**Kick-off: drive for the model slipway**

The slipway in our model harbour needs its cradle drawn up and let down by the layout itself. We need a small electric lead screw drive that moves the cradle's push rod. We build one a year. It must be cheap, and there is no money for tooling.

**Motion**
- Stroke 210 mm. Each end can be set inward on site by at least 15 mm.
- Working pull 20 N, either way along the rod; rated 47 N for a stiff cradle.
- A full stroke at working pull takes 40 to 75 s.
- The cradle stays put when power is cut.

**Fits to**
- Push rod: 2 mm steel with an M2 end, parallel to the deck and 52 mm above it. Its 3 mm guide tube leaves over one end of the drive.
- Deck: light plywood, screwed from above with 4 mm screws.
- Space: 520 mm long, 50 mm wide, 70 mm high. Mass under 0.6 kg, as the panel lifts out.

**Supply and control**
- Two wires at 12 V DC, at most 1 A. Polarity sets the direction. Nothing else comes from the layout.
- It stops itself at each end, and leaves again when the supply reverses.
- The cradle can derail and jam with the supply left on. Nothing may break or burn.

**Use**
- Indoors, in dust.
- Visitors see the front, so electrics and wiring should be hidden from there.
- Electrical parts must be replaceable without opening the drive train.

**Also wanted**
A small separate fitting that holds a straight 0.8 mm wire level, 12 to 20 mm above the deck. The wire is changed by hand. Two 4 mm screws, 16 mm apart, hold the fitting, and it can be shifted by at least 4 mm. It carries no load from the drive.

# The design

**A rod that runs above the screw**

The rod fixes the layout. It lies 52 mm above the deck and its tube leaves over the end of the drive, so the screw can't be in line with it. The carriage needs an arm up to the rod, and the pull tilts the nut. With a 2 mm floor there are 50 mm between floor and rod. Raising the screw shortens the arm but lengthens the lever on the screw's supports. I split it evenly: axis 25 mm above the floor, rod 25 mm above the axis. The screw's supports end 21.5 mm above the axis, which leaves 2 mm under the tube.

The motor could lie beside the screw to save length. A 25 mm gearmotor beside a 31 mm support makes 56 mm, and I have 50. In line, everything fits on a 470 mm base.

I take a stainless Tr8 x 8 screw, 300 mm long, with its brass flange nut. A Tr8 x 2 would lock itself, but at 33 rpm it moves 1.1 mm/s and needs 190 s. A faster gearmotor would cure that at 105 turns a stroke, where the 8 mm lead needs 26. I accept that the thread doesn't lock: its lead angle is 20° and its friction angle about 9°. The gearbox has to hold the cradle.

Torque per newton at the rod, with an oiled thread (friction 0.15):
- thread: 3.5 × tan(20° + 8.8°) = 1.9 N mm
- drag of the tilted nut: 25/15 × 0.15 × 8 = 2.0 N mm
- with the guide's friction, about 4.3 N mm in all

The arm costs almost half the torque. 20 N takes 86 N mm and 47 N takes about 205. A 25 mm spur gearmotor of 227:1 bears about 400 N mm steadily. At 33 rpm, with 1 V lost in the electronics, it gives 33 × 8/60 × 11/12 = 4.0 mm/s. Half the ratio would finish a stroke in 26 s, which is too fast.

**Keeping the nut from turning**

A guide rod needs two more bores parallel to the screw. An aluminium angle, 30 x 25 x 2, does the job with no added piece. A leg on the carrier ends in a shoe that runs in the inside corner, with 0.2 mm of play to each face. One direction of torque presses it on the floor, the other on the upright. The upright also squares the supports and hides most of the electrics. A steel angle of that size weighs about 390 g against 135 g, and would take the drive over 0.6 kg.

**Where the thrust goes**

The gearbox shouldn't carry thrust. Each end of the screw runs in a 608 bearing, seated from outside against a shoulder in its bracket. A collar outside each bearing bears on the inner ring through an 11 mm spacer; the 16 mm collar alone would rub on the bearing's shield. Each bracket takes one direction, and the screw between bracket and nut is always in tension, so it can't buckle.

Between motor and screw sit a universal joint and a helical beam coupling, their middles 29.5 mm apart. A single joint takes up an angle only. The two together also take an offset: 0.5 mm tilts the link by 1°. The coupling gives way along its axis at under 10 N/mm, by estimate, so the brackets take the thrust. A turned sleeve fits the joint's 5 mm bore to the 4 mm motor shaft, and a turned stub leads on to the coupling.

The load that sizes the structure is a jam. Stalled at 2.1 A, the motor gives (2.1 − 0.2) × 1190 = 2,260 N mm, or over 500 N at the rod. Printed parts of this size won't stand that, and the supply gives only 1 A. A 0.5 A resettable fuse may pass 1 A before it trips, which is still over 200 N. So a transistor in each motor line limits the current to 0.49 A, about 340 N mm. With the thread at its slickest that leaves 104 N.

At 104 N a bracket sees 104 × 25 = 2,600 N mm, tipping it over its toe. Two screws near the toe, 4 mm from the edge, would take 325 N each. I add two under the upright, 10 mm from the edge, and even alone they take 130 N each, or 137 N with the 10 N by which the tilted nut lifts the bracket. The carrier's arm is about 11 x 6.6 mm where it leaves the nut's flange: 104 × 14 / 70 = 21 MPa. I expect PETG to stand about twice that along its layers, so the carrier is printed solid and flat.

**Stopping on two wires**

Each motor line has a normally closed lever switch, bridged by a diode. The shoe opens the switch, travel that way ends, and reversed current passes the diode. At the full 210 mm stroke the switches open about 4 mm before the shoe would meet a bracket's foot, which is the positive stop. Each switch sits in a holder behind the upright, with its lever reaching through a window. The holder slides 20 mm inward, so the stroke can be set from 210 down to 170 mm. Slots set the switch by 1.3 mm each way across the travel.

A small board carries the limiters, a timer that shuts off a jammed direction in under a second, a fuse and keyed sockets. Leads of 0.25 mm² run along the back in three clips and reach the motor through a grommet.

**Making one**

At one a year no tool pays. Brackets, carrier, holders and clips are printed in PETG. Seats for motor, gearbox and bearings are machined after printing, so each bracket has a plain round seat open to at least one side. The base is sawn from stock, with milled windows and drilled holes. Sleeve and stub are turned stainless. The tapped plates under the switches are laser-cut stainless, and the front screen is laser-cut from 1 mm aluminium. Motor, screw, joint, coupling, bearings, collars and switches are bought.

The wire fitting is a printed plate with two slots and a turned brass post. The wire passes through the post, and a thumb screw clamps it.

**Order of work**

Standoffs are clinched into the angle first, then the near bracket is screwed down from below. The screw goes in with its nut and carrier, and the far bracket follows. Collars take out the end play, then coupling and joint go on. The motor, already in its two brackets, slides along the angle into the sleeve. The stub's set screws are tightened last, with the motor shaft in the middle of its end play. Holders, board and clips screw on from behind and come off the same way. The screen comes last, with three screws from the front into inserts in the brackets' feet, since some of the set screws are reached from that side.

**Against the memo**

- Stroke 210 mm: 218 mm between the feet less 4 mm at each end gives 210 mm by calculation. The spread of the switches may take 0.7 mm of it, and the nut's coasting, about 1 mm at each end by estimate, should give that back; the stroke is to be measured. Setting: met, 20 mm at each end.
- 20 N: met by calculation, at 86 N mm. 47 N: met by calculation with an oiled thread. A dry one may need 1.7 times the torque, about 350 N mm, and the limiter would stop it. Oiling is a condition.
- Stroke time: met by calculation, 52 s running free, about 54 s at 20 N and nearer 58 s at 47 N.
- Holding without power: to be tested, since only the gearbox holds.
- Rod and tube: met, with 2 mm under the tube. Deck screws: met, two 4.5 mm holes reached from above.
- Space: met, 470 long, about 46 wide from the screen's screw heads to the switch leads, 60 high at the arm's tip. Mass: not shown. The estimate of about 0.55 kg is too close to the limit, so all parts, with the board's components and the leads, have to be weighed before release.
- Supply: met by design, 0.49 A at most. Stopping and reversing at the ends: to be tested.
- Jam: to be tested. Running onto a foot may reach 166 N with the rotor's inertia, by estimate, which puts up to 210 N on each screw under the upright.
- Dust: to be tested. The bearings are shielded, the screw is open.
- Hidden electrics: met from the front. Board and wiring lie behind the upright, but without a screen the switches would show through their windows, and the motor and the last 2 to 3 cm of its leads are in front. So a plain screen runs along the whole front, up to 48 mm above the deck and 8.5 mm higher than the motor. Whoever looks down at more than about 25° still sees the motor's top. That stays open: I have to ask the buyer how steeply visitors look down, and for a steeper view the motor needs a cover, which isn't in the model yet.
- Electrical service: met for switches and board, missed for the motor, which has to be drawn out of the sleeve. The brackets' screws lie underneath, so work on the drive train means lifting the drive off the deck. Any motor has to part from what it turns, so I know no cheap cure, and the model has none; before release the buyer must say whether the motor may count as part of the drive train.
- Wire fitting: met, wire 16 mm up, 5 mm of shift with 9 mm washers.
- Cost: not costed. There is no tooling.

design.py (build123d, millimetres) builds the pieces and their assembly, and ends with product, the parts list, where each made piece names the folder of its shop programs. Its other words: bodies: what moves as one, the first standing still; joins: how the copies of a body hold; joints: a tree, each at 0 in the pose drawn; stops: copies that meet at the end of a range; couples: gears, screws, belts and cables; followers: pushed along until they touch; cables: drawn only; order: each copy with the way it comes from, and how far; show: about six seconds of the product at work; stands: false if it is held, hung or bolted down; mounted: what a wall, door or bench holds; beside: lies by the product; carries: the load of its use; yearly: how many are made in a year; spec: the ratings, loads, sizes and flows of such a product; drives: what moves each axis; tools: tool points with their payload; unit: two parts of one bought reducer or screw. Part 1 of 2:

FILE: design.py
"""Lead screw drive for the slipway of a model harbour.

A 12 V gearmotor turns a Tr8 x 8 screw through a universal joint and a beam coupling. The nut's carrier runs in the corner
of an aluminium angle and works the slipway's push rod. x runs along the screw from the motor's rear face.
"""

import math

from build123d import *


# ---------------------------------------------------------------- sizes

LEAD_IN = 0.5  # chamfer on seats and bores
EDGE = 0.3  # chamfer on small turned pieces
SLIP = 0.03  # play of a slip fit, off the shaft
DRILL_POINT = 0.3  # height of a 118 degree point, per diameter
M3_CLEAR, M2_CLEAR = 3.4, 2.4
INSERT_D, INSERT_L = 4, 5.7
WASHER_T, SWITCH_WASHER_T = 0.5, 0.3

# Base: aluminium angle 30 x 25 x 2
BASE_W, BASE_H, BASE_T = 30, 25, 2
BASE_X, BASE_L = -34, 470  # ends
WALL_Y = 15.5  # inner face of the upright leg
BACK_Y = WALL_Y + BASE_T
AXIS_Z = 27
MOUNT_D, MOUNT_END, MOUNT_Y = 4.5, 16, 7  # for two screws into the layout
SUNK_HEAD_D, SUNK_HEAD_H, COUNTERSINK_D = 5.6, 1.65, 6.3  # head of DIN 965 M3 and its ISO 15065 countersink

# Brackets: the station is the flat back of each, and its foot points the way given
BRACKET_W = 2 * WALL_Y
BRACKET_T, MOTOR_BRACKET_T = 7, 7.4
BRACKET_DROP = AXIS_Z - BASE_T
BRACKET_TOP, REAR_BRACKET_TOP = 21.5, 22
REAR_CORNER_R, MOTOR_CORNER_R, SCREW_CORNER_R = 3, 7, 8
BRACKET_EDGE_R, HEEL_R, ROOT_R, TOE_R = 2.2, 5, 1, 2.5
FOOT_L, REAR_FOOT_L, FOOT_H = 8, 6, 7.5
HOLE_FROM_TOE, FOOT_HOLE_Y = 4, 8
REAR_X, FRONT_X, NEAR_X, FAR_X = 14, 51, 140, 401
HEEL_HOLE, HEEL_HOLE_Y = 5, 4  # from the back: two screws under each bearing's upright hold down the side that the thrust lifts
SCREW_ROWS = [(BRACKET_T + FOOT_L - HOLE_FROM_TOE, FOOT_HOLE_Y), (HEEL_HOLE, HEEL_HOLE_Y)]
SOLES = {"Rear bracket-1": (REAR_X, -1, [(BRACKET_T + REAR_FOOT_L - HOLE_FROM_TOE, FOOT_HOLE_Y)]),
         "Motor bracket-1": (FRONT_X, 1, [(MOTOR_BRACKET_T + FOOT_L - HOLE_FROM_TOE, FOOT_HOLE_Y)]),
         "Screw bracket-1": (NEAR_X, 1, SCREW_ROWS), "Screw bracket-2": (FAR_X, -1, SCREW_ROWS)}
FOOT_HOLES = {(x + way * row, side * y): bracket for bracket, (x, way, rows) in SOLES.items() for row, y in rows for side in (-1, 1)}
NEAR_TOE, FAR_TOE = NEAR_X + BRACKET_T + FOOT_L, FAR_X - BRACKET_T - FOOT_L
PUSH_FIT = 0.3  # play of a metal piece in a print
SNUG_FIT = 0.05  # play of the gearmotor in its two bored seats
SLEEVE_CLEAR_D = 10

# Gearmotor, 25D face: two M3 17 apart, boss 7 x 2.5, shaft 4 with a flat
MOTOR_D, MOTOR_L, CAN_WALL = 24.4, 31, 0.8
GEARBOX_D, GEARBOX_L = 25, 25
FACE_X = MOTOR_L + GEARBOX_L
FACE_HOLES = 17
BOSS_D, BOSS_L = 7, 2.5
OUTPUT_D, OUTPUT_L = 4, 12.5
FLAT = 0.5  # depth of the flats under set screws
SET_ANGLE = 75  # the flat of the output shaft, from +y toward +z
TAG_Y, TAG_L = 9, 3  # motor terminals
VENT_X, VENT_W, VENTS, SEAM_W = 28.8, 1.6, 4, 0.3  # vents of the can and seam of the gearbox's back plate

# Inside of the gearmotor
CAP_T, ROTOR_SHAFT_D, ROTOR_BUSH_D, ROTOR_BUSH_L = 2, 2, 4.5, 2.5
MAGNET_X, MAGNET_L, MAGNET_ID, MAGNET_ARC = 9, 18, 17.4, 130
STACK_X, STACK_L, STACK_D, POLES, POLE_W = 11, 14, 16.8, 3, 2.2
COMMUTATOR_X, COMMUTATOR_L, COMMUTATOR_D = 2.6, 5, 4.6
BRUSH_X, BRUSH_W, BRUSH_L = 4.5, 2, 3.5
BACK_PLATE_T, FACE_PLATE_T, GEARBOX_ID = 2.5, 4.5, 22.4
MODULE, SHIFT, BACKLASH = 0.35, 0.35, 0.04
ROTOR_TEETH, WHEEL_TEETH, PINION_TEETH, OUTPUT_TEETH, GEARS = 12, 22, 10, 24, 6
GEAR_X, GEAR_STEP, GEAR_PLAY = 34.5, 2.3, 0.1
WHEEL_WS = (1, 1.1, 1.2, 1.5, 1.8, 2.1)  # the wheels widen as the torque grows
GEAR_L = 2 * GEAR_STEP - GEAR_PLAY
GEAR_PIN_D, GEAR_PIN_SEAT, GEAR_BOSS_D = 1.5, 2, 2.6
OUTPUT_WHEEL_X, OUTPUT_WHEEL_W = GEAR_X + GEARS * GEAR_STEP, 3.1
WEB_T, JOURNAL_D = 1.5, 2
TIE_HEAD_SINK, TIE_L = 1.8, 22.5
GEAR_PIN_R = MODULE * (ROTOR_TEETH + WHEEL_TEETH) / 2
GEAR_PIN_Y = MODULE * (PINION_TEETH + WHEEL_TEETH) / 4
GEAR_PINS = [(y, -math.sqrt(GEAR_PIN_R**2 - GEAR_PIN_Y**2)) for y in (-GEAR_PIN_Y, GEAR_PIN_Y)]

# Shaft sleeve, universal joint 11 x 23 with bores of 5, and stub
SLEEVE_X, SLEEVE_D, SLEEVE_L, SLEEVE_BORE_L, SLEEVE_SCREW = 60.5, 9, 11.5, 9, 4
HUB_THREAD, HUB_SET_L = 3, 3  # set screws of sleeve and forks
STUB_D, SPIGOT_L, FLAT_L, STUB_L, STUB_SHOULDER_D, STUB_SHOULDER_L = 5, 7, 6.5, 20, 6.5, 5
ON_FLAT = STUB_D / 2 - FLAT  # where a set screw bears
FORK_D, FORK_L, FORK_HUB_L, FORK_SCREW = 11, 11.5, 7.5, 3.6  # FORK_L reaches the pin
EAR_W, EAR_OVER, EAR_R = 4.6, 2.5, 2
BLOCK_W, BLOCK_L, BLOCK_PLAY, BLOCK_CORNER = 6, 5, 0.1, 0.6
CROSS_PIN_D, LONG_PIN_L, SHORT_PIN_L = 2, 10, 4
PIN_PRESS, PIN_PLAY = 0.02, 0.03
JOINT_X = SLEEVE_X + SLEEVE_L + FORK_L
STUB_X = JOINT_X + FORK_L - SPIGOT_L

# Beam coupling 19 x 25, bores 5 and 8
COUPLING_X, COUPLING_D, COUPLING_L, COUPLING_HUB_L, COUPLING_SCREW = 100.5, 19, 25, 8, 4.5
WAIST_D, WAIST_RAMP = 18.4, 0.8
COUPLING_RELIEF_D, STUB_SET_L, COUPLING_SET_L = 9, 8, 6
# The helical beam gives way at under 10 N/mm, so that the brackets carry the thrust and the gearbox doesn't.
SLIT_TURNS, SLIT_W, SLIT_PITCH, SLIT_START = 5, 0.4, 1.7, 225  # the slit starts and ends opposite the set screws

# Screw and flange nut Tr8 x 8 (P2), bearings 608
SCREW_D, SCREW_ROOT_D, SCREW_L, LEAD, STARTS = 8, 5.8, 300, 8, 4
ON_SCREW = (SCREW_D - SLIP) / 2  # where a set screw bears
NUT_FLANGE_D, NUT_FLANGE_T, NUT_BODY_D, NUT_BODY_L, NUT_L = 22, 3.5, 10.2, 10, 15
NUT_CIRCLE, NUT_HOLES, NUT_HOLE_D = 16, 4, 3.5
BEARING_D, BEARING_W, INNER_RING_D = 22, 7, 12.5
SEAT_DEPTH, SEAT_PRESS, SHOULDER_D, SCREW_CLEAR_D = 4, 0.1, 19, 12
COLLAR_D, COLLAR_L, COLLAR_THREAD, COLLAR_SET_L = 16, 8, 4, 4  # DIN 705 A8
SPACER_D, SPACER_L = 11, 2
NEAR_BEARING_X = NEAR_X + SEAT_DEPTH - BEARING_W
FAR_BEARING_X = FAR_X - SEAT_DEPTH
COUPLING_HUBS = [(COUPLING_SCREW, 3, STUB_D), (COUPLING_L - COUPLING_SCREW, 4, SCREW_D)]  # place and thread of the set screws, bore
SCREW_X = FAR_BEARING_X + BEARING_W + SPACER_L + COLLAR_L - SCREW_L

# Carrier: its station is the face that the nut's flange bears on
CARRIER_X, CARRIER_D, CARRIER_T = 327.5, 23, 6.6
FLANGE_SCREW_L, M3_NUT_AF, M3_NUT_H = 14, 5.5, 2.4  # four screws and nuts clamp the carrier to the flange
HORN_H, HORN_ROOT_W, HORN_TIP_W, HORN_EDGE_R = 33, 14, 5, 2.2
# The slipway brings its own push rod, 2 mm steel in a brass guide tube, which passes over the far bracket.
EYE_H = 25  # the rod's M2 end sits in the eye between two nuts
SHOE_W, SHOE_H, SHOE_L, SHOE_PLAY, RAMP_L, RAMP_H = 5.5, 9.5, 13, 0.2, 5, 3
TRAVEL = (NEAR_TOE + SHOE_L - CARRIER_X, FAR_TOE - CARRIER_X)  # from foot to foot
OVERRUN = 4  # at its outermost, each limit switch opens so far before the shoe meets a foot; the nut coasts 1
STROKE = TRAVEL[1] - TRAVEL[0] - 2 * OVERRUN

# Limit switches of the D2F size behind the upright leg
SWITCH_L, SWITCH_H, SWITCH_T, SWITCH_HOLES, SWITCH_HOLE_UP = 12.8, 6.5, 5.8, 6.5, 1.5
LUG_PITCH, LUG_L = 5.1, 3.5
LEVER_PIVOT, LEVER_HUMP, HUMP_R, LEVER_W, LEVER_T = (-5.4, 5.6), (6.2, 8.9), 1.3, 3, 0.3
LEVER_SWING = 16
# The shoe presses a lever 1.2 past its switching point: 0.5 at least, with roll, nut play and the screw's bending, and 1.4 at most.
SWITCH_FROM_TOE, SWITCH_Y, SWITCH_Z = 13.2, 22.6, 7
SWITCH_SETTING = 1.3  # each way in the shelf's slots, set with no load on the carrier; the switching point is sold within 1.2
STROKE_SETTING = 20  # each holder slides inward by so much, for a stroke of 170 to 210
SWITCHES = [(NEAR_TOE + SWITCH_FROM_TOE, -1), (FAR_TOE - SWITCH_FROM_TOE, 1)]  # station, and the way its lever points
WINDOW_XS = [x - way * STROKE_SETTING / 2 for x, way in SWITCHES]
WINDOW_L, WINDOW_H = 19 + STROKE_SETTING, 6.6  # the shoe bears on the leg both under and over a window
STANDOFF_EDGE = 6.5  # from a window's end to the middle of a self-clinching standoff
HOLDER_HOLES = WINDOW_L + 2 * STANDOFF_EDGE
HOLDER_L = HOLDER_HOLES + STROKE_SETTING + 9
HOLDER_DEPTH, HOLDER_GAP, CHEEK_W, SHELF_T = 9.2, 13.4, 3, 1.9
NUT_PLATE_L, NUT_PLATE_W, NUT_PLATE_T, NUT_PLATE_R = 12.5, 6, 2, 1

# Holders, clips and board come off from behind, from self-clinching standoffs (SO type, hole 4.2). These go in from the front, and their
# hexagon heads sink flush into the upright leg, so that each screw draws a head against the leg as it clamps its tab
STANDOFF_D, STANDOFF_L, STANDOFF_CLEAR, TAB_T, TAB_LOW = 4.2, 5, 4.6, 3.4, 4.8
CLIP_L, CLIP_HIGH, CLIP_LEADS, GROOVE_DEPTH = 9, 13, 4, 1
CLIP_XS = (10, 235, 306)
LEAD_D, LEAD_PITCH, LEADS_UP = 1.3, 1.5, 8.4  # the middle of a clip's groove lies LEADS_UP above its screw
BACK_HOLES = [x + side * HOLDER_HOLES / 2 for x in WINDOW_XS for side in (-1, 1)] + list(CLIP_XS)
GROMMET_X, GROMMET_Z, GROMMET_HOLE, GROMMET_D, GROMMET_BORE, GROMMET_LIP = -7, 9, 6, 8.5, 3, 1.2

# End-stop board with JST PH sockets
BOARD_X, BOARD_Z, BOARD_L, BOARD_W, BOARD_T, BOARD_R = 81, 9, 88, 16, 1.6, 1
BOARD_HOLES, BOARD_HOLE_D = 62, 3.2
WALL_HOLES = [(x, SWITCH_Z) for x in BACK_HOLES] + [(BOARD_X + side * BOARD_HOLES / 2, BOARD_Z) for side in (-1, 1)]
PH_PITCH, PH_MARGIN, PH_DEPTH, PH_H, PH_PIN_BACK, PLUG_IN, PLUG_OUT = 2, 3.9, 7.6, 4.8, 6.25, 4.85, 2
PLUG_GRIP = 0.04  # the friction lock
SUPPLY_SOCKET_Y, MOTOR_SOCKET_Y, SWITCH_SOCKET_Y = 3.5, -4.5, -2.8
SUPPLY_POLES, MOTOR_POLES, SWITCH_POLES = 3, 2, 4  # no plug fits another's socket

# Front screen: aluminium sheet that hides motor, switches and leads from the visitors
SCREEN_LOW, SCREEN_TOP, SCREEN_T, SCREEN_R = 1, 48, 1, 2
SCREEN_HOLE = 4.5  # from a bracket's back and from its sole, within the flat of its side
SCREEN_XS = {bracket: x + way * SCREEN_HOLE for bracket, (x, way, _) in SOLES.items() if bracket != "Rear bracket-1"}  # its foot is too short

# Clamp plate, lying in front of the drive
PLATE_AT = (245, -84, 0)
PLATE_W, PLATE_L, PLATE_T, PLATE_R, LIP_T, LIP_H = 30, 39, 5, 1.5, 3.5, 10
SLOT_PITCH, SLOT_Y, SLOT_W, SLOT_L = 16, 9.5, 7, 11
POST_Y, POST_D, POST_H, POST_TURN = 29, 8, 17, 2
POST_CORE_D, POST_TOP_TAP_L, POST_FOOT_TAP_L = 2.5, 5, 6.5
POST_SCREW_SINK = 0.2  # of its head under the plate's sole
WIRE_D, WIRE_L, WIRE_HOLE_D, WIRE_Z, WIRE_SHIFT = 0.8, 72, 1, 11, 2
THUMB_D, THUMB_H, THUMB_THREAD_D, THUMB_L = 6, 3.5, 3, 7
THUMB_RELIEF_D, THUMB_RELIEF_L, DOG_D, DOG_L = 2.3, 1.1, 2, 1.6
WIRE_REST = WIRE_Z - (WIRE_HOLE_D - WIRE_D) / 2

# Ratings, all at the eye. The 25D gearbox bears 400 N mm steadily; the motor takes 0.2 A free, and 1 A more for 1190 N mm.
VOLTS, BOARD_DROP = 12, 1
OUTPUT_RPM, WORKING_PULL = 33, 20  # the pull in N; it takes 86 N mm
RATED_TORQUE, PEAK_TORQUE, CUT_OUT_TORQUE = 205, 310, 340  # N mm at the output shaft: at 0.37 A, 0.46 A and the board's limit of 0.49 A
PITCH_D, FLANK_ANGLE = 7, 15  # of the Tr8 thread
THREAD_FRICTION, LEAST_FRICTION, SHOE_FRICTION = 0.15, 0.1, 0.35  # oiled brass on steel, as usual and at best; PETG on aluminium


def eye_thrust(torque, friction=THREAD_FRICTION):
    """What a torque leaves at the eye after the thread, the drag of the nut that the load tilts, and the drag of the shoe."""
    lead_angle = math.atan(LEAD / (math.pi * PITCH_D))
    thread = PITCH_D / 2 * math.tan(lead_angle + math.atan(friction / math.cos(math.radians(FLANK_ANGLE))))
    tilt = EYE_H / NUT_L * friction * SCREW_D
    return math.floor(torque / (thread + tilt) - SHOE_FRICTION * torque / WALL_Y)


THRUST, PEAK_THRUST, JAM_THRUST = eye_thrust(RATED_TORQUE), eye_thrust(PEAK_TORQUE), eye_thrust(CUT_OUT_TORQUE, LEAST_FRICTION)  # 47, 71, 104 N
SPEED = round(OUTPUT_RPM * LEAD / 60 * (1 - BOARD_DROP / VOLTS), 1)

UP = (Align.CENTER, Align.CENTER, Align.MIN)
DOWN = (Align.CENTER, Align.CENTER, Align.MAX)
FLIP = Rot(180, 0, 0)

# ---------------------------------------------------------------- shared sketches and bodies


def half_section(*points):
    """The face that a turned piece is revolved from, through (radius, z) points."""
    with BuildSketch(Plane.XZ) as section:
        Polygon(*points, align=None)
    return section.sketch


def radial(angle, z):
    """A frame on the piece's axis whose z points outward."""
    return Pos(0, 0, z) * Rot(0, 0, angle) * Rot(0, 90, 0)


def polar(radius, angle):
    return (radius * math.cos(angle), radius * math.sin(angle))


def tangent_point(point, radius, way):
    """Where a line from the point touches a circle about the origin, anticlockwise from it (way 1) or clockwise."""
    x, y = point
    return polar(radius, math.atan2(y, x) + way * math.acos(radius / math.hypot(x, y)))


def gear_outline(teeth, shift):
    """Involute teeth of 20 degrees, one of them on +x."""
    pressure = math.radians(20)
    pitch_r = MODULE * teeth / 2
    base_r, tip_r, root_r = pitch_r * math.cos(pressure), pitch_r + MODULE * (1 + shift), pitch_r - MODULE * (1.25 - shift)
    thickness = MODULE * (math.pi / 2 + 2 * shift * math.tan(pressure)) - BACKLASH

    def half_angle(radius):
        roll = math.acos(min(base_r / radius, 1))
        return thickness / (2 * pitch_r) + math.tan(pressure) - pressure - math.tan(roll) + roll

    radii = (base_r, (base_r + tip_r) / 2, tip_r)
    with BuildSketch() as outline:
        with BuildLine():
            for k in range(teeth):
                middle, following = 2 * math.pi * k / teeth, 2 * math.pi * (k + 1) / teeth
                rising, falling = ([polar(r, middle + side * half_angle(r)) for r in radii] for side in (-1, 1))
                ThreePointArc(*rising)
                Line(rising[-1], falling[-1])
                ThreePointArc(*falling)
                gap = (middle + half_angle(base_r), following - half_angle(base_r))
                Polyline(falling[0], polar(root_r, gap[0]), polar(root_r, gap[1]), polar(base_r, gap[1]))
        make_face()
    return outline.sketch


def threaded_bar(major, minor, crest_w, root_w, length):
    """A four-start right-hand trapezoidal thread from z = 0, with a crest on +x."""
    step = 2 * LEAD / STARTS
    crest, root, sector = math.pi * crest_w / LEAD, math.pi * root_w / LEAD, math.pi / STARTS
    flank = (crest + sector - root) / 2
    with BuildSketch() as section:
        with BuildLine():
            for k in range(STARTS):
                at = 2 * sector * k
                ThreePointArc(*[polar(major / 2, at + a) for a in (-crest, 0, crest)])
                ThreePointArc(*[polar(minor / 2, at + sector + a) for a in (-root, 0, root)])
                for side in (-1, 1):
                    ThreePointArc(polar(major / 2, at + side * crest), polar((major + minor) / 4, at + side * flank),
                                  polar(minor / 2, at + side * (sector - root)))
        make_face()
    twist = Solid.extrude_linear_with_rotation(section.face(), (0, 0, 0), (0, 0, step), 360 * step / LEAD)
    bottom, top = twist.faces().filter_by(GeomType.PLANE).sort_by(Axis.Z)
    flanks = twist.faces().filter_by(GeomType.PLANE, reverse=True)
    places = [Pos(0, 0, step * k) for k in range(math.ceil(length / step))]
    return Solid(Shell([bottom, places[-1] * top, *[place * face for place in places for face in flanks]]))


def bracket_body(thickness, top, corner_r, foot=FOOT_L):
    """An upright with its foot and two insert holes. The shaft axis is z, the flat back is z = 0 and y is up."""
    sole, toe = -BRACKET_DROP, thickness + foot
    with BuildPart() as body:
        with BuildSketch(Plane.ZY) as side:
            Polygon((0, sole), (toe, sole), (toe, sole + FOOT_H), (thickness, sole + FOOT_H), (thickness, top), (0, top), align=None)
            for corner, radius in (((0, sole), HEEL_R), ((thickness, sole + FOOT_H), ROOT_R), ((toe, sole + FOOT_H), TOE_R)):
                fillet(side.vertices().sort_by_distance(corner)[0], radius)
        extrude(amount=BRACKET_W / 2, both=True)
        fillet(body.edges().filter_by(Axis.Z).group_by(Axis.Y)[-1], corner_r)
        fillet(body.edges().filter_by(Axis.Y).filter_by(lambda edge: edge.length > FOOT_H), BRACKET_EDGE_R)
        with Locations(Pos(0, sole, toe - HOLE_FROM_TOE) * Rot(-90, 0, 0)), GridLocations(2 * FOOT_HOLE_Y, 0, 2, 1):
            Cylinder(INSERT_D / 2, INSERT_L + 1, align=UP, mode=Mode.SUBTRACT)
            Cylinder(M3_CLEAR / 2, FOOT_H + ROOT_R, align=UP, mode=Mode.SUBTRACT)
    return body.part


def screen_seat(side):
    """Where an insert for the front screen enters that side of a bracket's foot; z points outward."""
    return Pos(side * BRACKET_W / 2, SCREEN_HOLE - BRACKET_DROP, SCREEN_HOLE) * Rot(0, 90 * side, 0)


# ---------------------------------------------------------------- base and prints


def make_base_angle():
    with BuildPart() as base:
        with BuildSketch(Plane.YZ.offset(BASE_X)):
            front = BACK_Y - BASE_W
            Polygon((front, 0), (BACK_Y, 0), (BACK_Y, BASE_H), (WALL_Y, BASE_H), (WALL_Y, BASE_T), (front, BASE_T), align=None)
        extrude(amount=BASE_L)
        with Locations(*[Pos(x, y, 0) * FLIP for x, y in FOOT_HOLES]):
            CounterSinkHole(M3_CLEAR / 2, COUNTERSINK_D / 2, BASE_T, counter_sink_angle=90)
        with Locations((BASE_X + MOUNT_END, MOUNT_Y), (BASE_X + BASE_L - MOUNT_END, MOUNT_Y)):
            Hole(MOUNT_D / 2)
        with Locations(*[Pos(x, WALL_Y, z) * Rot(90, 0, 0) for x, z in WALL_HOLES]):
            Hole(STANDOFF_D / 2, BASE_T)
        with BuildSketch(Plane.XZ.offset(-BACK_Y)):  # lever windows and grommet hole
            with Locations(*[(x, SWITCH_Z) for x in WINDOW_XS]):
                SlotOverall(WINDOW_L, WINDOW_H)
            with Locations((GROMMET_X, GROMMET_Z)):
                Circle(GROMMET_HOLE / 2)
        extrude(amount=BASE_T, mode=Mode.SUBTRACT)
    return base.part


def make_rear_bracket():
    """Carries the motor's can, and is pushed onto it from the rear."""
    bore = (MOTOR_D + SNUG_FIT) / 2
    with BuildPart() as bracket:
        add(bracket_body(BRACKET_T, REAR_BRACKET_TOP, REAR_CORNER_R, REAR_FOOT_L))
        revolve(half_section((0, 0), (bore + LEAD_IN, 0), (bore, LEAD_IN), (bore, BRACKET_T - LEAD_IN), (bore + LEAD_IN, BRACKET_T),
                             (0, BRACKET_T)), Axis.Z, mode=Mode.SUBTRACT)
    return bracket.part


def make_motor_bracket():
    """The gearbox is piloted in a recess and screwed to its floor (25D face)."""
    bore, depth, boss = (GEARBOX_D + SNUG_FIT) / 2, FACE_X - FRONT_X, SLEEVE_CLEAR_D / 2
    with BuildPart() as bracket:
        add(bracket_body(MOTOR_BRACKET_T, BRACKET_TOP, MOTOR_CORNER_R))
        with Locations(screen_seat(-1)):
            Cylinder(INSERT_D / 2, INSERT_L + 1, align=DOWN, mode=Mode.SUBTRACT)
        revolve(half_section((0, 0), (bore + LEAD_IN, 0), (bore, LEAD_IN), (bore, depth), (boss, depth), (boss, MOTOR_BRACKET_T),
                             (0, MOTOR_BRACKET_T)), Axis.Z, mode=Mode.SUBTRACT)
        with GridLocations(0, FACE_HOLES, 1, 2):
            Hole(M3_CLEAR / 2)
    return bracket.part


def make_screw_bracket():
    """Seat for a 608 bearing; its shoulder touches the outer ring only."""
    seat = (BEARING_D - SEAT_PRESS) / 2
    with BuildPart() as bracket:
        add(bracket_body(BRACKET_T, BRACKET_TOP, SCREW_CORNER_R))
        with Locations(screen_seat(-1), screen_seat(1)):  # either side may be the front, as one print serves both ends
            Cylinder(INSERT_D / 2, INSERT_L + 1, align=DOWN, mode=Mode.SUBTRACT)
        revolve(half_section((0, 0), (seat + LEAD_IN, 0), (seat, LEAD_IN), (seat, SEAT_DEPTH), (SHOULDER_D / 2, SEAT_DEPTH),
                             (SHOULDER_D / 2, SEAT_DEPTH + LEAD_IN), (SCREW_CLEAR_D / 2, SEAT_DEPTH + LEAD_IN),
                             (SCREW_CLEAR_D / 2, BRACKET_T), (0, BRACKET_T)), Axis.Z, mode=Mode.SUBTRACT)
        with Locations(Pos(0, -BRACKET_DROP, HEEL_HOLE) * Rot(-90, 0, 0)), GridLocations(2 * HEEL_HOLE_Y, 0, 2, 1):
            Cylinder(INSERT_D / 2, INSERT_L + 1, align=UP, mode=Mode.SUBTRACT)
    return bracket.part


def make_carrier():
    """A disc on the nut, with a horn for the push rod. z = 0 bears on the flange, y is up and +x faces the upright leg."""
    side, sole = WALL_Y - SHOE_PLAY, SHOE_PLAY - BRACKET_DROP
    inner, outer = (side - SHOE_W, sole), (side, sole + SHOE_H / 2)
    with BuildPart() as carrier:
        with BuildSketch() as horn:
            Polygon((HORN_ROOT_W / 2, 0), (HORN_TIP_W / 2, HORN_H), (-HORN_TIP_W / 2, HORN_H), (-HORN_ROOT_W / 2, 0), align=None)
            fillet(horn.vertices().group_by(Axis.Y)[-1], HORN_TIP_W / 2)
        extrude(amount=CARRIER_T, dir=(0, 0, -1))
        fillet(carrier.edges().filter_by(Plane.XY).filter_by(lambda edge: edge.center().Y > 1), HORN_EDGE_R)
        with BuildSketch():
            Circle(CARRIER_D / 2)
            # The leg takes the drive's whole thrust at the end stops, so its flanks run into the disc without a notch
            Polygon(tangent_point(inner, CARRIER_D / 2, -1), inner, outer, tangent_point(outer, CARRIER_D / 2, 1), align=None)
        extrude(amount=-CARRIER_T)
        with BuildSketch(Plane.XZ.offset(-sole)):  # shoe with a ramp for each switch lever
            Polygon((side - SHOE_W, 0), (side - SHOE_W, -SHOE_L), (side - RAMP_H, -SHOE_L), (side, RAMP_L - SHOE_L), (side, -RAMP_L),
                    (side - RAMP_H, 0), align=None)
        extrude(amount=SHOE_H, dir=(0, 1, 0))
        with BuildSketch(Plane.XZ.offset(-sole)):
            Polygon((side - RAMP_H, 0), (side, -RAMP_L), (side, 0), align=None)
        extrude(amount=BRACKET_DROP, dir=(0, 1, 0), mode=Mode.SUBTRACT)
        bore = (NUT_BODY_D + PUSH_FIT) / 2
        revolve(half_section((0, 0), (bore + EDGE, 0), (bore, -EDGE), (bore, -CARRIER_T), (0, -CARRIER_T)), Axis.Z, mode=Mode.SUBTRACT)
        with PolarLocations(NUT_CIRCLE / 2, NUT_HOLES):
            Hole(M3_CLEAR / 2)
        with Locations((0, EYE_H)):
            Hole(M2_CLEAR / 2)
    return carrier.part


def make_switch_holder():
    """Slides on two standoffs, with z = 0 on the back of the upright leg. The switch lies between two cheeks, under a slotted shelf."""
    shelf, top = SWITCH_T / 2, SWITCH_T / 2 + SHELF_T
    with BuildPart() as holder:
        with BuildSketch(), Locations((0, -TAB_LOW)):
            RectangleRounded(HOLDER_L, TAB_LOW + top, 1, align=(Align.CENTER, Align.MIN))
        extrude(amount=TAB_T)
        with Locations((0, -TAB_LOW)):
            Box(HOLDER_GAP + 2 * CHEEK_W, TAB_LOW + top, HOLDER_DEPTH, align=(Align.CENTER, Align.MIN, Align.MIN))
        with Locations((0, shelf)):
            Box(HOLDER_GAP, shelf + TAB_LOW, HOLDER_DEPTH, align=(Align.CENTER, Align.MAX, Align.MIN), mode=Mode.SUBTRACT)
        with BuildSketch(Plane.XZ.offset(-top)), Locations((0, SWITCH_Y - BACK_Y)), GridLocations(SWITCH_HOLES, 0, 2, 1):
            SlotCenterToCenter(2 * SWITCH_SETTING, M2_CLEAR, rotation=90)
        extrude(amount=SHELF_T, mode=Mode.SUBTRACT)
        with BuildSketch(), GridLocations(HOLDER_HOLES, 0, 2, 1):
            SlotCenterToCenter(STROKE_SETTING, STANDOFF_CLEAR)
        extrude(amount=TAB_T, mode=Mode.SUBTRACT)
    return holder.part


def make_nut_plate():
    """Lies under a switch, so that one screwdriver sets it from above."""
    with BuildPart() as plate:
        with BuildSketch():
            RectangleRounded(NUT_PLATE_L, NUT_PLATE_W, NUT_PLATE_R)
        extrude(amount=NUT_PLATE_T)
        with GridLocations(SWITCH_HOLES, 0, 2, 1):
            Hole(2 / 2)  # M2
    return plate.part


def make_cable_clip():
    """Its groove squeezes up to four leads against the back of the upright leg (z = 0)."""
    with BuildPart() as clip:
        with BuildSketch(), Locations((0, -TAB_LOW)):
            RectangleRounded(CLIP_L, TAB_LOW + CLIP_HIGH, 1, align=(Align.CENTER, Align.MIN))
        extrude(amount=TAB_T)
        with Locations((0, LEADS_UP)):
            Box(CLIP_L, CLIP_LEADS * LEAD_PITCH, GROOVE_DEPTH, align=UP, mode=Mode.SUBTRACT)
        Hole(STANDOFF_CLEAR / 2)
    return clip.part


def make_clamp_plate():
    """The origin is the middle of the front bottom edge."""
    with BuildPart() as plate:
        Box(PLATE_W, PLATE_L, PLATE_T, align=(Align.CENTER, Align.MIN, Align.MIN))
        Box(PLATE_W, LIP_T, LIP_H, align=(Align.CENTER, Align.MIN, Align.MIN))
        ends = plate.edges().filter_by(Axis.Z).group_by(Axis.Y)
        fillet(ends[0] + ends[-1], PLATE_R)
        fillet(plate.edges().group_by(Axis.Z)[-1], 1)
        with BuildSketch(), Locations((0, SLOT_Y)), GridLocations(SLOT_PITCH, 0, 2, 1):
            SlotOverall(SLOT_L, SLOT_W, rotation=90)
        extrude(amount=PLATE_T, mode=Mode.SUBTRACT)
        with Locations(Pos(0, POST_Y) * FLIP):
            CounterSinkHole(M3_CLEAR / 2, COUNTERSINK_D / 2 + POST_SCREW_SINK, PLATE_T, counter_sink_angle=90)
    return plate.part


def make_end_stop_board():
    with BuildPart() as board:
        with BuildSketch():
            RectangleRounded(BOARD_L, BOARD_W, BOARD_R)
        extrude(amount=BOARD_T)
        with GridLocations(BOARD_HOLES, 0, 2, 1):
            Hole(BOARD_HOLE_D / 2)
    return board.part


def make_front_screen():
    """Lies on the front sides of the brackets (z = 0); x is the drive's, and y is the height above the deck."""
    with BuildPart() as screen:
        with BuildSketch():
            with Locations((BASE_X + BASE_L / 2, (SCREEN_LOW + SCREEN_TOP) / 2)):
                RectangleRounded(BASE_L, SCREEN_TOP - SCREEN_LOW, SCREEN_R)
            with Locations(*[(x, BASE_T + SCREEN_HOLE) for x in SCREEN_XS.values()]):
                Circle(M3_CLEAR / 2, mode=Mode.SUBTRACT)
        extrude(amount=SCREEN_T)
    return screen.part


# ---------------------------------------------------------------- turned and milled pieces


def make_shaft_sleeve():
    """Takes the 4 mm D shaft at z = 0, and ends in a 5 mm spigot with a flat."""
    body, spigot, bore, end = SLEEVE_D / 2, (STUB_D - SLIP) / 2, OUTPUT_D / 2, SLEEVE_L + SPIGOT_L
    with BuildPart() as sleeve:
        revolve(half_section((bore + EDGE, 0), (body - EDGE, 0), (body, EDGE), (body, SLEEVE_L - EDGE), (body - EDGE, SLEEVE_L),
                             (spigot, SLEEVE_L), (spigot, end - EDGE), (spigot - EDGE, end), (0, end),
                             (0, SLEEVE_BORE_L + DRILL_POINT * OUTPUT_D), (bore, SLEEVE_BORE_L), (bore, EDGE)), Axis.Z)
        with Locations((ON_FLAT, 0, end)):
            Box(FLAT, STUB_D, FLAT_L, align=(Align.MIN, Align.CENTER, Align.MAX), mode=Mode.SUBTRACT)
        with Locations(radial(0, SLEEVE_SCREW)):
            Cylinder(HUB_THREAD / 2, SLEEVE_D, align=UP, mode=Mode.SUBTRACT)
    return sleeve.part


def make_stub_shaft():
    """Its shoulder stops on the fork. One flat lies on the joint's end (z = 0), and two on the coupling's."""
    end, shoulder, past = (STUB_D - SLIP) / 2, STUB_SHOULDER_D / 2, SPIGOT_L + STUB_SHOULDER_L
    with BuildPart() as stub:
        revolve(half_section((0, 0), (end - EDGE, 0), (end, EDGE), (end, SPIGOT_L), (shoulder, SPIGOT_L), (shoulder, past), (end, past),
                             (end, STUB_L - EDGE), (end - EDGE, STUB_L), (0, STUB_L)), Axis.Z)
        with Locations(radial(90, 0), radial(90, STUB_L), radial(0, STUB_L)), Locations((0, 0, ON_FLAT)):
            Box(2 * FLAT_L, STUB_D, FLAT, align=UP, mode=Mode.SUBTRACT)
    return stub.part


def make_clamp_post():
    """Stands on z = 0 and is tapped M3 from both ends; the wire crosses between the two threads."""
    outside, thread, core, upper = POST_D / 2, THUMB_THREAD_D / 2, POST_CORE_D / 2, POST_H - POST_TOP_TAP_L
    with BuildPart() as post:
        revolve(half_section((thread, 0), (outside, 0), (outside, POST_H - LEAD_IN), (outside - LEAD_IN, POST_H), (thread, POST_H),
                             (thread, upper), (core, upper), (core, POST_FOOT_TAP_L), (thread, POST_FOOT_TAP_L)), Axis.Z)
        with Locations(radial(0, WIRE_Z)):
            Hole(WIRE_HOLE_D / 2)
    return post.part


def make_clamp_screw():
    """A knurled M3 thumb screw with a dog point; the head stands on z = 0."""
    head, thread, relief, dog = THUMB_D / 2, THUMB_THREAD_D / 2, THUMB_RELIEF_D / 2, DOG_D / 2
    with BuildPart() as screw:
        revolve(half_section((0, -THUMB_L), (dog, -THUMB_L), (dog, DOG_L - THUMB_L), (thread, DOG_L + thread - dog - THUMB_L),
                             (thread, -THUMB_RELIEF_L), (relief, -THUMB_RELIEF_L), (relief, 0), (head - EDGE, 0), (head, EDGE),
                             (head, THUMB_H - EDGE), (head - EDGE, THUMB_H), (0, THUMB_H)), Axis.Z)
    return screw.part


def make_wire():
    with BuildPart() as wire:
        Cylinder(WIRE_D / 2, WIRE_L, rotation=(0, 90, 0))
    return wire.part


# ---------------------------------------------------------------- bought gearmotor; z is the distance from its rear face


def make_motor_can():
    outside, inside, bush = MOTOR_D / 2, MOTOR_D / 2 - CAN_WALL, ROTOR_BUSH_D / 2
    nose = MOTOR_L - CAN_WALL + ROTOR_BUSH_L
    with BuildPart() as can:
        revolve(half_section((inside, 0), (outside, 0), (outside, MOTOR_L), (bush + CAN_WALL, MOTOR_L), (bush + CAN_WALL, nose), (bush, nose),
                             (bush, MOTOR_L - CAN_WALL), (inside, MOTOR_L - CAN_WALL)), Axis.Z)
        fillet(can.edges().filter_by(GeomType.CIRCLE).group_by(SortBy.RADIUS)[-1].sort_by(Axis.Z)[-1], CAN_WALL)
        with Locations((0, 0, VENT_X)), PolarLocations(outside, VENTS):
            Box(4 * CAN_WALL, VENT_W, VENT_W, mode=Mode.SUBTRACT)
    return can.part


def make_motor_cap():
    """Closes the can, and carries the rear bush and two brush boxes."""
    with BuildPart() as cap:
        Cylinder(MOTOR_D / 2 - CAN_WALL, CAP_T, align=UP)
        Cylinder(ROTOR_BUSH_D / 2 + 1, ROTOR_BUSH_L - CAP_T, align=DOWN)
        with PolarLocations(COMMUTATOR_D / 2 + 1, 2):
            Box(BRUSH_L + 3, 2 * BRUSH_W, BRUSH_X + BRUSH_W, align=(Align.MIN, Align.CENTER, Align.MIN))
        with Locations((0, 0, BRUSH_X)):
            Box(COMMUTATOR_D + 2 * BRUSH_L, BRUSH_W, BRUSH_W, mode=Mode.SUBTRACT)
        with PolarLocations(TAG_Y, 2):
            Box(0.4, 2, BRUSH_X, align=UP, mode=Mode.SUBTRACT)
        Hole(ROTOR_BUSH_D / 2)
    return cap.part


def make_motor_terminal():
    with BuildPart() as terminal, Locations((0, 0, -TAG_L)):
        Box(0.4, 2, TAG_L + BRUSH_X, align=UP)
    return terminal.part


def make_motor_brush():
    with BuildPart() as brush:
        Box(BRUSH_L, BRUSH_W, BRUSH_W, align=(Align.MIN, Align.CENTER, Align.CENTER))
    return brush.part


def make_motor_magnet():
    outside = MOTOR_D / 2 - CAN_WALL
    with BuildPart() as magnet:
        revolve(half_section((MAGNET_ID / 2, 0), (outside, 0), (outside, MAGNET_L), (MAGNET_ID / 2, MAGNET_L)), Axis.Z, MAGNET_ARC)
    return magnet.part


def make_rotor_bush():
    with BuildPart() as bush:
        Cylinder(ROTOR_BUSH_D / 2, ROTOR_BUSH_L, align=UP)
        Hole(ROTOR_SHAFT_D / 2)
    return bush.part


def make_motor_rotor():
    """Shaft with its thrust sleeves, three-pole stack and pinion."""
    with BuildPart() as rotor:
        Cylinder((ROTOR_SHAFT_D - SLIP) / 2, GEAR_X + GEAR_STEP - 2 * GEAR_PLAY, align=UP)
        with Locations((0, 0, CAP_T + GEAR_PLAY)):
            Cylinder(3 / 2, MOTOR_L - CAN_WALL - CAP_T - 2 * GEAR_PLAY, align=UP)
        with BuildSketch(Plane.XY.offset(STACK_X)):
            Circle(STACK_D / 2)
            Circle(STACK_D / 2 - 1.2, mode=Mode.SUBTRACT)
            with PolarLocations(STACK_D / 2, POLES, 180 / POLES):
                Rectangle(4, 2, mode=Mode.SUBTRACT)
            Circle(2.5)
            with PolarLocations(STACK_D / 4, POLES):
                Rectangle(STACK_D / 2 - 1, POLE_W)
        extrude(amount=STACK_L)
        extrude(Pos(0, 0, GEAR_X - 0.5) * gear_outline(ROTOR_TEETH, SHIFT), GEAR_STEP, (0, 0, 1))
    return rotor.part


def make_rotor_coil():
    """Wound round the pole on +x."""
    with BuildPart() as coil:
        with BuildSketch(Plane.YZ.offset(2.6)):
            RectangleRounded(POLE_W + 4.4, STACK_L + 4.4, 2.2)
            Rectangle(POLE_W, STACK_L, mode=Mode.SUBTRACT)
        extrude(amount=3.7)
    return coil.part


def make_commutator():
    with BuildPart() as commutator:
        Cylinder((COMMUTATOR_D - SLIP) / 2, COMMUTATOR_L, align=UP)
        with PolarLocations(COMMUTATOR_D / 2, POLES, 90):
            Box(0.8, 0.3, COMMUTATOR_L, align=UP, mode=Mode.SUBTRACT)
        Hole(3 / 2)
    return commutator.part


def make_gear_case():
    """A cup on the motor's nose, with a web for the inner end of the output shaft."""
    floor = MOTOR_L + BACK_PLATE_T
    with BuildPart() as case:
        with Locations((0, 0, MOTOR_L)):
            Cylinder(GEARBOX_D / 2, GEARBOX_L - FACE_PLATE_T, align=UP)
            chamfer(case.edges().filter_by(GeomType.CIRCLE), EDGE)
            Cylinder(ROTOR_BUSH_D / 2 + CAN_WALL, BACK_PLATE_T, align=UP, mode=Mode.SUBTRACT)
        with Locations((0, 0, floor)):
            Cylinder(GEARBOX_ID / 2, GEARBOX_L, align=UP, mode=Mode.SUBTRACT)
        revolve(half_section((GEARBOX_D / 2 - SEAM_W, floor), (GEARBOX_D / 2, floor), (GEARBOX_D / 2, floor + SEAM_W)), Axis.Z, mode=Mode.SUBTRACT)
        with BuildSketch(Plane.XY.offset(OUTPUT_WHEEL_X - GEAR_PLAY)):
            Circle(GEARBOX_ID / 2)
            with Locations(*GEAR_PINS):
                Circle(MODULE * (WHEEL_TEETH + 3) / 2, mode=Mode.SUBTRACT)
            with Locations((0, GEAR_PINS[0][1])):
                Rectangle(GEARBOX_D, GEARBOX_D, align=(Align.CENTER, Align.MAX), mode=Mode.SUBTRACT)
            Circle(JOURNAL_D / 2, mode=Mode.SUBTRACT)
            with GridLocations(FACE_HOLES, 0, 2, 1):
                Circle(M2_CLEAR / 2, mode=Mode.SUBTRACT)
        extrude(amount=-WEB_T)
        with Locations((*GEAR_PINS[1], floor)):
            Cylinder(GEAR_BOSS_D / 2, GEAR_X + GEAR_STEP - GEAR_PLAY - floor, align=UP)
        with Locations((*GEAR_PINS[0], floor)):
            Cylinder(GEAR_BOSS_D / 2, GEAR_X - GEAR_PLAY - floor, align=UP)
        with Locations(*[(*pin, floor - GEAR_PIN_SEAT) for pin in GEAR_PINS]):
            Cylinder((GEAR_PIN_D - SLIP) / 2, GEARBOX_L, align=UP, mode=Mode.SUBTRACT)
        with Locations((0, 0, MOTOR_L)), GridLocations(FACE_HOLES, 0, 2, 1):
            Cylinder(2 / 2, BACK_PLATE_T, align=UP, mode=Mode.SUBTRACT)  # M2
    return case.part


def make_gear_plate():
    inner = FACE_X - FACE_PLATE_T
    with BuildPart() as plate:
        with Locations((0, 0, inner)):
            Cylinder(GEARBOX_D / 2, FACE_PLATE_T, align=UP)
        chamfer(plate.edges().filter_by(GeomType.CIRCLE), EDGE)
        for k, pin in enumerate(GEAR_PINS):
            with Locations((*pin, inner)):
                Cylinder(GEAR_BOSS_D / 2, inner - GEAR_X - (GEARS + k) * GEAR_STEP, align=DOWN)
            with Locations((*pin, inner + GEAR_PIN_SEAT)):
                Cylinder((GEAR_PIN_D - SLIP) / 2, GEARBOX_L, align=DOWN, mode=Mode.SUBTRACT)
        with Locations((0, 0, FACE_X)):
            Hole(BOSS_D / 2)
            with GridLocations(0, FACE_HOLES, 1, 2):
                Hole(3 / 2)  # M3
            with GridLocations(FACE_HOLES, 0, 2, 1):
                CounterBoreHole(M2_CLEAR / 2, 2.2, TIE_HEAD_SINK)
    return plate.part


def make_output_bush():
    with BuildPart() as bush:
        Cylinder(BOSS_D / 2, FACE_PLATE_T + BOSS_L, align=UP)
        Hole(OUTPUT_D / 2)
    return bush.part


def make_gear_pin():
    with BuildPart() as pin:
        Cylinder((GEAR_PIN_D - SLIP) / 2, GEARBOX_L - BACK_PLATE_T - FACE_PLATE_T + 2 * GEAR_PIN_SEAT, align=UP)
    return pin.part


def stepped_gear(stage):
    with BuildPart() as gear:
        extrude(gear_outline(WHEEL_TEETH, -SHIFT), WHEEL_WS[stage], (0, 0, 1))
        extrude(gear_outline(PINION_TEETH, SHIFT), GEAR_L, (0, 0, 1))
        Hole(GEAR_PIN_D / 2)
    return gear.part


def make_first_gear():
    return stepped_gear(0)


def make_second_gear():
    return stepped_gear(1)


def make_third_gear():
    return stepped_gear(2)


def make_fourth_gear():
    return stepped_gear(3)


def make_fifth_gear():
    return stepped_gear(4)


def make_sixth_gear():
    return stepped_gear(5)


def make_output_shaft():
    end = FACE_X + OUTPUT_L
    with BuildPart() as shaft:
        with Locations((0, 0, OUTPUT_WHEEL_X)):
            Cylinder((OUTPUT_D - SLIP) / 2, end - OUTPUT_WHEEL_X, align=UP)
            Cylinder((JOURNAL_D - SLIP) / 2, WEB_T + LEAD_IN, align=DOWN)
        chamfer(shaft.edges().sort_by(Axis.Z)[-1], EDGE)
        extrude(Pos(0, 0, OUTPUT_WHEEL_X) * gear_outline(OUTPUT_TEETH, -SHIFT), OUTPUT_WHEEL_W, (0, 0, 1))
        with Locations((OUTPUT_D / 2 - FLAT, 0, end)):
            Box(FLAT, OUTPUT_D, 8, align=(Align.MIN, Align.CENTER, Align.MAX), mode=Mode.SUBTRACT)
    return shaft.part


# ---------------------------------------------------------------- other bought parts


def make_joint_fork():
    """The hub's end is z = 0; the pin and the set screw lie along x."""
    outside, bore, end = FORK_D / 2, STUB_D / 2, FORK_L + EAR_OVER
    with BuildPart() as fork:
        revolve(half_section((bore + EDGE, 0), (outside - LEAD_IN, 0), (outside, LEAD_IN), (outside, end), (bore, end), (bore, EDGE)), Axis.Z)
        with BuildSketch(Plane.YZ):
            with Locations((0, FORK_HUB_L)):
                Rectangle(2 * FORK_D, FORK_L, align=(Align.CENTER, Align.MIN))
            RectangleRounded(EAR_W, end, EAR_R, align=(Align.CENTER, Align.MIN), mode=Mode.SUBTRACT)
        extrude(amount=FORK_D, both=True, mode=Mode.SUBTRACT)
        with BuildSketch(Plane.XZ):
            cheek = (BLOCK_W + BLOCK_PLAY) / 2
            Polygon((0, FORK_HUB_L), (cheek, FORK_HUB_L), (cheek, end - EDGE), (cheek + EDGE, end), (0, end), align=None)
            mirror(about=Plane.YZ)
        extrude(amount=FORK_D, both=True, mode=Mode.SUBTRACT)
        with Locations(radial(0, FORK_L)):
            Hole((CROSS_PIN_D - PIN_PRESS) / 2)
        with Locations(radial(0, FORK_SCREW)):
            Cylinder(HUB_THREAD / 2, FORK_D, align=UP, mode=Mode.SUBTRACT)
    return fork.part


def make_joint_block():
    with BuildPart() as block:
        Box(BLOCK_W, BLOCK_W, BLOCK_L)
        chamfer(block.edges().filter_by(Axis.Z), BLOCK_CORNER)
        with Locations(radial(0, 0), radial(90, 0)):
            Hole((CROSS_PIN_D + PIN_PLAY) / 2)
    return block.part


def slit_turn():
    """One turn of the beam coupling's helical slit, from z = 0."""
    inner, outer = SCREW_D / 2, COUPLING_D / 2 + LEAD_IN
    with BuildPart() as slit:
        with BuildLine() as path:
            Helix(SLIT_PITCH, SLIT_PITCH, (inner + outer) / 2)
        sweep(half_section((inner, -SLIT_W / 2), (outer, -SLIT_W / 2), (outer, SLIT_W / 2), (inner, SLIT_W / 2)), path.line, is_frenet=True)
    return slit.part


def make_beam_coupling():
    outside, small, large, relief = COUPLING_D / 2, STUB_D / 2, SCREW_D / 2, COUPLING_RELIEF_D / 2
    far_hub = COUPLING_L - COUPLING_HUB_L
    with BuildPart() as coupling:
        revolve(half_section((small + EDGE, 0), (outside - LEAD_IN, 0), (outside, LEAD_IN), (outside, COUPLING_HUB_L - WAIST_RAMP),
                             (WAIST_D / 2, COUPLING_HUB_L), (WAIST_D / 2, far_hub), (outside, far_hub + WAIST_RAMP),
                             (outside, COUPLING_L - LEAD_IN), (outside - LEAD_IN, COUPLING_L), (large + EDGE, COUPLING_L),
                             (large, COUPLING_L - EDGE), (large, far_hub), (relief, far_hub), (relief, COUPLING_HUB_L),
                             (small, COUPLING_HUB_L), (small, EDGE)), Axis.Z)
        turn = slit_turn()
        for k in range(SLIT_TURNS):
            with Locations(Pos(0, 0, COUPLING_L / 2 + (k - SLIT_TURNS / 2) * SLIT_PITCH) * Rot(0, 0, SLIT_START)):
                add(turn, mode=Mode.SUBTRACT)
        for z, thread, _ in COUPLING_HUBS:
            for angle in (0, 90):
                with Locations(radial(angle, z)):
                    Cylinder(thread / 2, COUPLING_D, align=UP, mode=Mode.SUBTRACT)
    return coupling.part


def make_collar():
    with BuildPart() as collar:
        Cylinder(COLLAR_D / 2, COLLAR_L, align=UP)
        Hole(SCREW_D / 2)
        chamfer(collar.edges().filter_by(GeomType.CIRCLE), EDGE)
        with Locations(radial(0, COLLAR_L / 2)):
            Cylinder(COLLAR_THREAD / 2, COLLAR_D, align=UP, mode=Mode.SUBTRACT)
    return collar.part


def make_lead_screw():
    with BuildPart() as screw:
        add(threaded_bar(SCREW_D - SLIP, SCREW_ROOT_D, 0.7, 0.7, SCREW_L), clean=False)
        face = SCREW_ROOT_D / 2 - EDGE
        for z, way in ((0, 1), (SCREW_L, -1)):  # chamfers to below the root
            revolve(half_section((face - 1, z - way), (face + 2, z - way), (face + 2, z + 2 * way)), Axis.Z, mode=Mode.SUBTRACT)
    return screw.part


def make_lead_nut():
    """z = 0 is the side of the flange that faces the long body."""
    start = SCREW_X + LEAD * ((CARRIER_X - NUT_BODY_L - SCREW_X) // LEAD) - CARRIER_X  # whole turns from the screw's end
    with BuildPart() as nut:
        Cylinder(NUT_FLANGE_D / 2, NUT_FLANGE_T, align=UP)
        chamfer(nut.edges().filter_by(GeomType.CIRCLE), EDGE)
        with Locations((0, 0, -NUT_BODY_L)):
            Cylinder(NUT_BODY_D / 2, NUT_L, align=UP)
        chamfer(nut.edges().sort_by(Axis.Z)[0], EDGE)
        with PolarLocations(NUT_CIRCLE / 2, NUT_HOLES):
            Hole(NUT_HOLE_D / 2)
        add(Pos(0, 0, start) * threaded_bar(SCREW_D + 0.3, SCREW_ROOT_D + 0.4, 0.75, 0.65, NUT_L + LEAD), clean=False, mode=Mode.SUBTRACT)
    return nut.part


def make_bearing_outer():
    with BuildPart() as ring:
        Cylinder(BEARING_D / 2, BEARING_W, align=UP)
        chamfer(ring.edges().filter_by(GeomType.CIRCLE), EDGE)
        Hole((INNER_RING_D + 0.1) / 2)
    return ring.part


def make_bearing_inner():
    with BuildPart() as ring:
        Cylinder(INNER_RING_D / 2, BEARING_W, align=UP)
        Hole(SCREW_D / 2)
    return ring.part


def make_limit_switch():
    """The origin lies between its holes; the lever is on +y and the three lugs are on -y."""
    with BuildPart() as switch:
        with Locations((0, -SWITCH_HOLE_UP)):
            Box(SWITCH_L, SWITCH_H, SWITCH_T, align=(Align.CENTER, Align.MIN, Align.CENTER))
            with GridLocations(LUG_PITCH, 0, 3, 1):
                Box(0.4, LUG_L, 1.8, align=(Align.CENTER, Align.MAX, Align.CENTER))
        with Locations(LEVER_PIVOT):
            Cylinder(0.2, LEVER_W + 1)
            with Locations((0, 0, LEVER_W / 2 + 0.4), (0, 0, -LEVER_W / 2 - 0.4)):
                Box(1.6, 1.4, 0.6)
        with GridLocations(SWITCH_HOLES, 0, 2, 1):
            Hole(2.1 / 2)
    return switch.part


def make_switch_lever():
    """A strip on the switch's pivot, bent to a hump at its tip."""
    reach = Vector(LEVER_HUMP) - Vector(LEVER_PIVOT)
    slant = math.degrees(math.atan2(reach.Y, reach.X))
    with BuildPart() as lever:
        with BuildSketch():
            with Locations(LEVER_HUMP):
                Circle(HUMP_R)
                Circle(HUMP_R - LEVER_T, mode=Mode.SUBTRACT)
                Rectangle(3 * HUMP_R, 2 * HUMP_R, slant, (Align.CENTER, Align.MAX), mode=Mode.SUBTRACT)
            with Locations(LEVER_PIVOT):
                Rectangle(reach.length - HUMP_R + LEVER_T, LEVER_T, slant, (Align.MIN, Align.CENTER))
                Circle(0.5)
                Circle(0.23, mode=Mode.SUBTRACT)
        extrude(amount=LEVER_W / 2, both=True)
    return lever.part


def ph_socket(poles):
    """JST PH side-entry header on z = 0, with its mouth at x = 0 facing +x, and a keyway in its roof."""
    width = (poles - 1) * PH_PITCH + PH_MARGIN
    with BuildPart() as socket:
        Box(PH_DEPTH, width, PH_H, align=(Align.MAX, Align.CENTER, Align.MIN))
        with Locations((0, 0, PH_H / 2)):
            Box(PLUG_IN, width - 1.2, PH_H - 1.2, align=(Align.MAX, Align.CENTER, Align.CENTER), mode=Mode.SUBTRACT)
            Box(PLUG_IN, 1.4, PH_H, align=(Align.MAX, Align.CENTER, Align.MIN), mode=Mode.SUBTRACT)
    return socket.part


def ph_plug(poles):
    """JST PHR housing, in the frame of its socket."""
    width = (poles - 1) * PH_PITCH + PH_MARGIN
    with BuildPart() as plug, Locations((0, 0, PH_H / 2)):
        Box(PLUG_IN, width - 1.2 + PLUG_GRIP, PH_H - 1.3, align=(Align.MAX, Align.CENTER, Align.CENTER))
        Box(PLUG_IN, 1.2, PH_H / 2, align=(Align.MAX, Align.CENTER, Align.MIN))
        Box(PLUG_OUT, width - 0.1, PH_H - 0.3, align=(Align.MIN, Align.CENTER, Align.CENTER))
    return plug.part


def make_supply_socket():
    return ph_socket(SUPPLY_POLES)


def make_motor_socket():
    return ph_socket(MOTOR_POLES)


def make_switch_socket():
    return ph_socket(SWITCH_POLES)


def make_motor_plug():
    return ph_plug(MOTOR_POLES)


def make_switch_plug():
    return ph_plug(SWITCH_POLES)

def make_grommet():
    bore, neck, lip = GROMMET_BORE / 2, GROMMET_HOLE / 2, GROMMET_D / 2
    with BuildPart() as grommet:
        revolve(half_section((bore, GROMMET_LIP), (lip, GROMMET_LIP), (lip, 0), (neck, 0), (neck, -BASE_T), (lip, -BASE_T),
                             (lip, -BASE_T - GROMMET_LIP), (bore, -BASE_T - GROMMET_LIP)), Axis.Z)
        ends = grommet.edges().filter_by(GeomType.CIRCLE).group_by(Axis.Z)
        fillet(ends[0] + ends[-1], 0.8)
    return grommet.part


def shank(d, length):
    with BuildPart() as pin:
        Cylinder(d / 2, length, align=DOWN)
        chamfer(pin.edges().sort_by(Axis.Z)[0], 0.12 * d)
    return pin.part


def hex_key(across, top, depth):
    with BuildPart() as key:
        with BuildSketch(Plane.XY.offset(top)):
            RegularPolygon(across / 2, 6, major_radius=False)
        extrude(amount=-depth)
    return key.part


def cross_recess(d, top):
    with BuildPart() as recess:
        for plane in (Plane.XZ, Plane.YZ):
            with BuildSketch(plane):
                Polygon((-d / 2, top), (-d / 6, top - d / 2), (d / 6, top - d / 2), (d / 2, top), align=None)
            extrude(amount=d / 10, both=True)
    return recess.part


def button_screw(length):
    """ISO 7380 M3."""
    with BuildPart() as screw:
        with BuildSketch(Plane.XZ):
            with BuildLine():
                Polyline((1.3, 1.65), (0, 1.65), (0, 0), (2.85, 0), (2.85, 0.25))
                RadiusArc((2.85, 0.25), (1.3, 1.65), -3.2)
            make_face()
        revolve(axis=Axis.Z)
        add(shank(3, length))
        add(hex_key(2, 1.65, 1.1), mode=Mode.SUBTRACT)
    return screw.part


def pan_screw(length, d=2, head_d=4, head_h=1.6):
    """A pan head with a cross recess: ISO 7045 M2, unless other sizes are given."""
    with BuildPart() as screw:
        Cylinder(head_d / 2, head_h, align=UP)
        fillet(screw.edges().sort_by(Axis.Z)[-1], head_h / 2)
        add(shank(d, length))
        add(cross_recess(d, head_h), mode=Mode.SUBTRACT)
    return screw.part


def set_screw(d, length):
    """ISO 4026."""
    with BuildPart() as screw:
        add(shank(d, length))
        add(hex_key(d / 2, 0, 0.4 * d), mode=Mode.SUBTRACT)
    return screw.part


def plain_ring(bore, outside, length, align=UP):
    with BuildPart() as ring:
        Cylinder(outside / 2, length, align=align)
        Hole(bore / 2)
    return ring.part


def dowel(length):
    with BuildPart() as pin:
        Cylinder(CROSS_PIN_D / 2, length, align=UP)
        chamfer(pin.edges().filter_by(GeomType.CIRCLE), 0.2)
    return pin.part


def sunk_screw(length):
    """DIN 965 M3."""
    head = SUNK_HEAD_D / 2
    with BuildPart() as screw:
        revolve(half_section((0, 0), (0, -SUNK_HEAD_H), (3 / 2, -SUNK_HEAD_H), (head, head - 3 / 2 - SUNK_HEAD_H), (head, 0)), Axis.Z)
        add(shank(3, length))
        add(cross_recess(3, 0), mode=Mode.SUBTRACT)
    return screw.part


def make_flange_screw():
    return pan_screw(FLANGE_SCREW_L, 3, 5.6, 2.4)


def make_flange_nut():
    """ISO 4032 M3."""
    flat, corner = M3_NUT_AF / 2, M3_NUT_AF / 2 + LEAD_IN
    with BuildPart() as nut:
        with BuildSketch():
            RegularPolygon(flat, 6, major_radius=False)
        extrude(amount=M3_NUT_H)
        revolve(half_section((3 / 2, 0), (flat - 0.1, 0), (corner, EDGE), (corner, M3_NUT_H - EDGE), (flat - 0.1, M3_NUT_H), (3 / 2, M3_NUT_H)),
                Axis.Z, mode=Mode.INTERSECT)
    return nut.part


def make_motor_screw():
    return button_screw(6)  # it stops short of the gears


def make_back_screw():
    return button_screw(5)


def make_base_screw():
    return sunk_screw(8)


def make_post_screw():
    return sunk_screw(10)


def make_switch_screw():
    return pan_screw(10)


def make_tie_screw():
    return pan_screw(TIE_L)


def make_hub_set_screw():
    return set_screw(HUB_THREAD, HUB_SET_L)


def make_stub_set_screw():
    return set_screw(3, STUB_SET_L)


def make_coupling_set_screw():
    return set_screw(4, COUPLING_SET_L)


def make_collar_set_screw():
    return set_screw(4, COLLAR_SET_L)


def make_base_insert():
    return plain_ring(3, INSERT_D, INSERT_L, DOWN)


def make_standoff():
    return plain_ring(3, STANDOFF_D, STANDOFF_L)  # its head and undercut lie within the leg once it is clinched


def make_spacer():
    """Between a collar and the inner ring of a 608 bearing."""
    return plain_ring(SCREW_D, SPACER_D, SPACER_L)


def make_washer():
    return plain_ring(3.2, 7, WASHER_T)


def make_switch_washer():
    return plain_ring(2.2, 5, SWITCH_WASHER_T)


def make_long_pin():
    return dowel(LONG_PIN_L)


def make_short_pin():
    return dowel(SHORT_PIN_L)


# ---------------------------------------------------------------- places


def on_axis(x, turn=0, way=1):
    """A piece's z along the screw at station x, pointing the way given; its y is up before it is turned."""
    return Pos(x, 0, AXIS_Z) * Rot(turn, 0, 0) * Location(Plane((0, 0, 0), (0, way, 0), (way, 0, 0)))
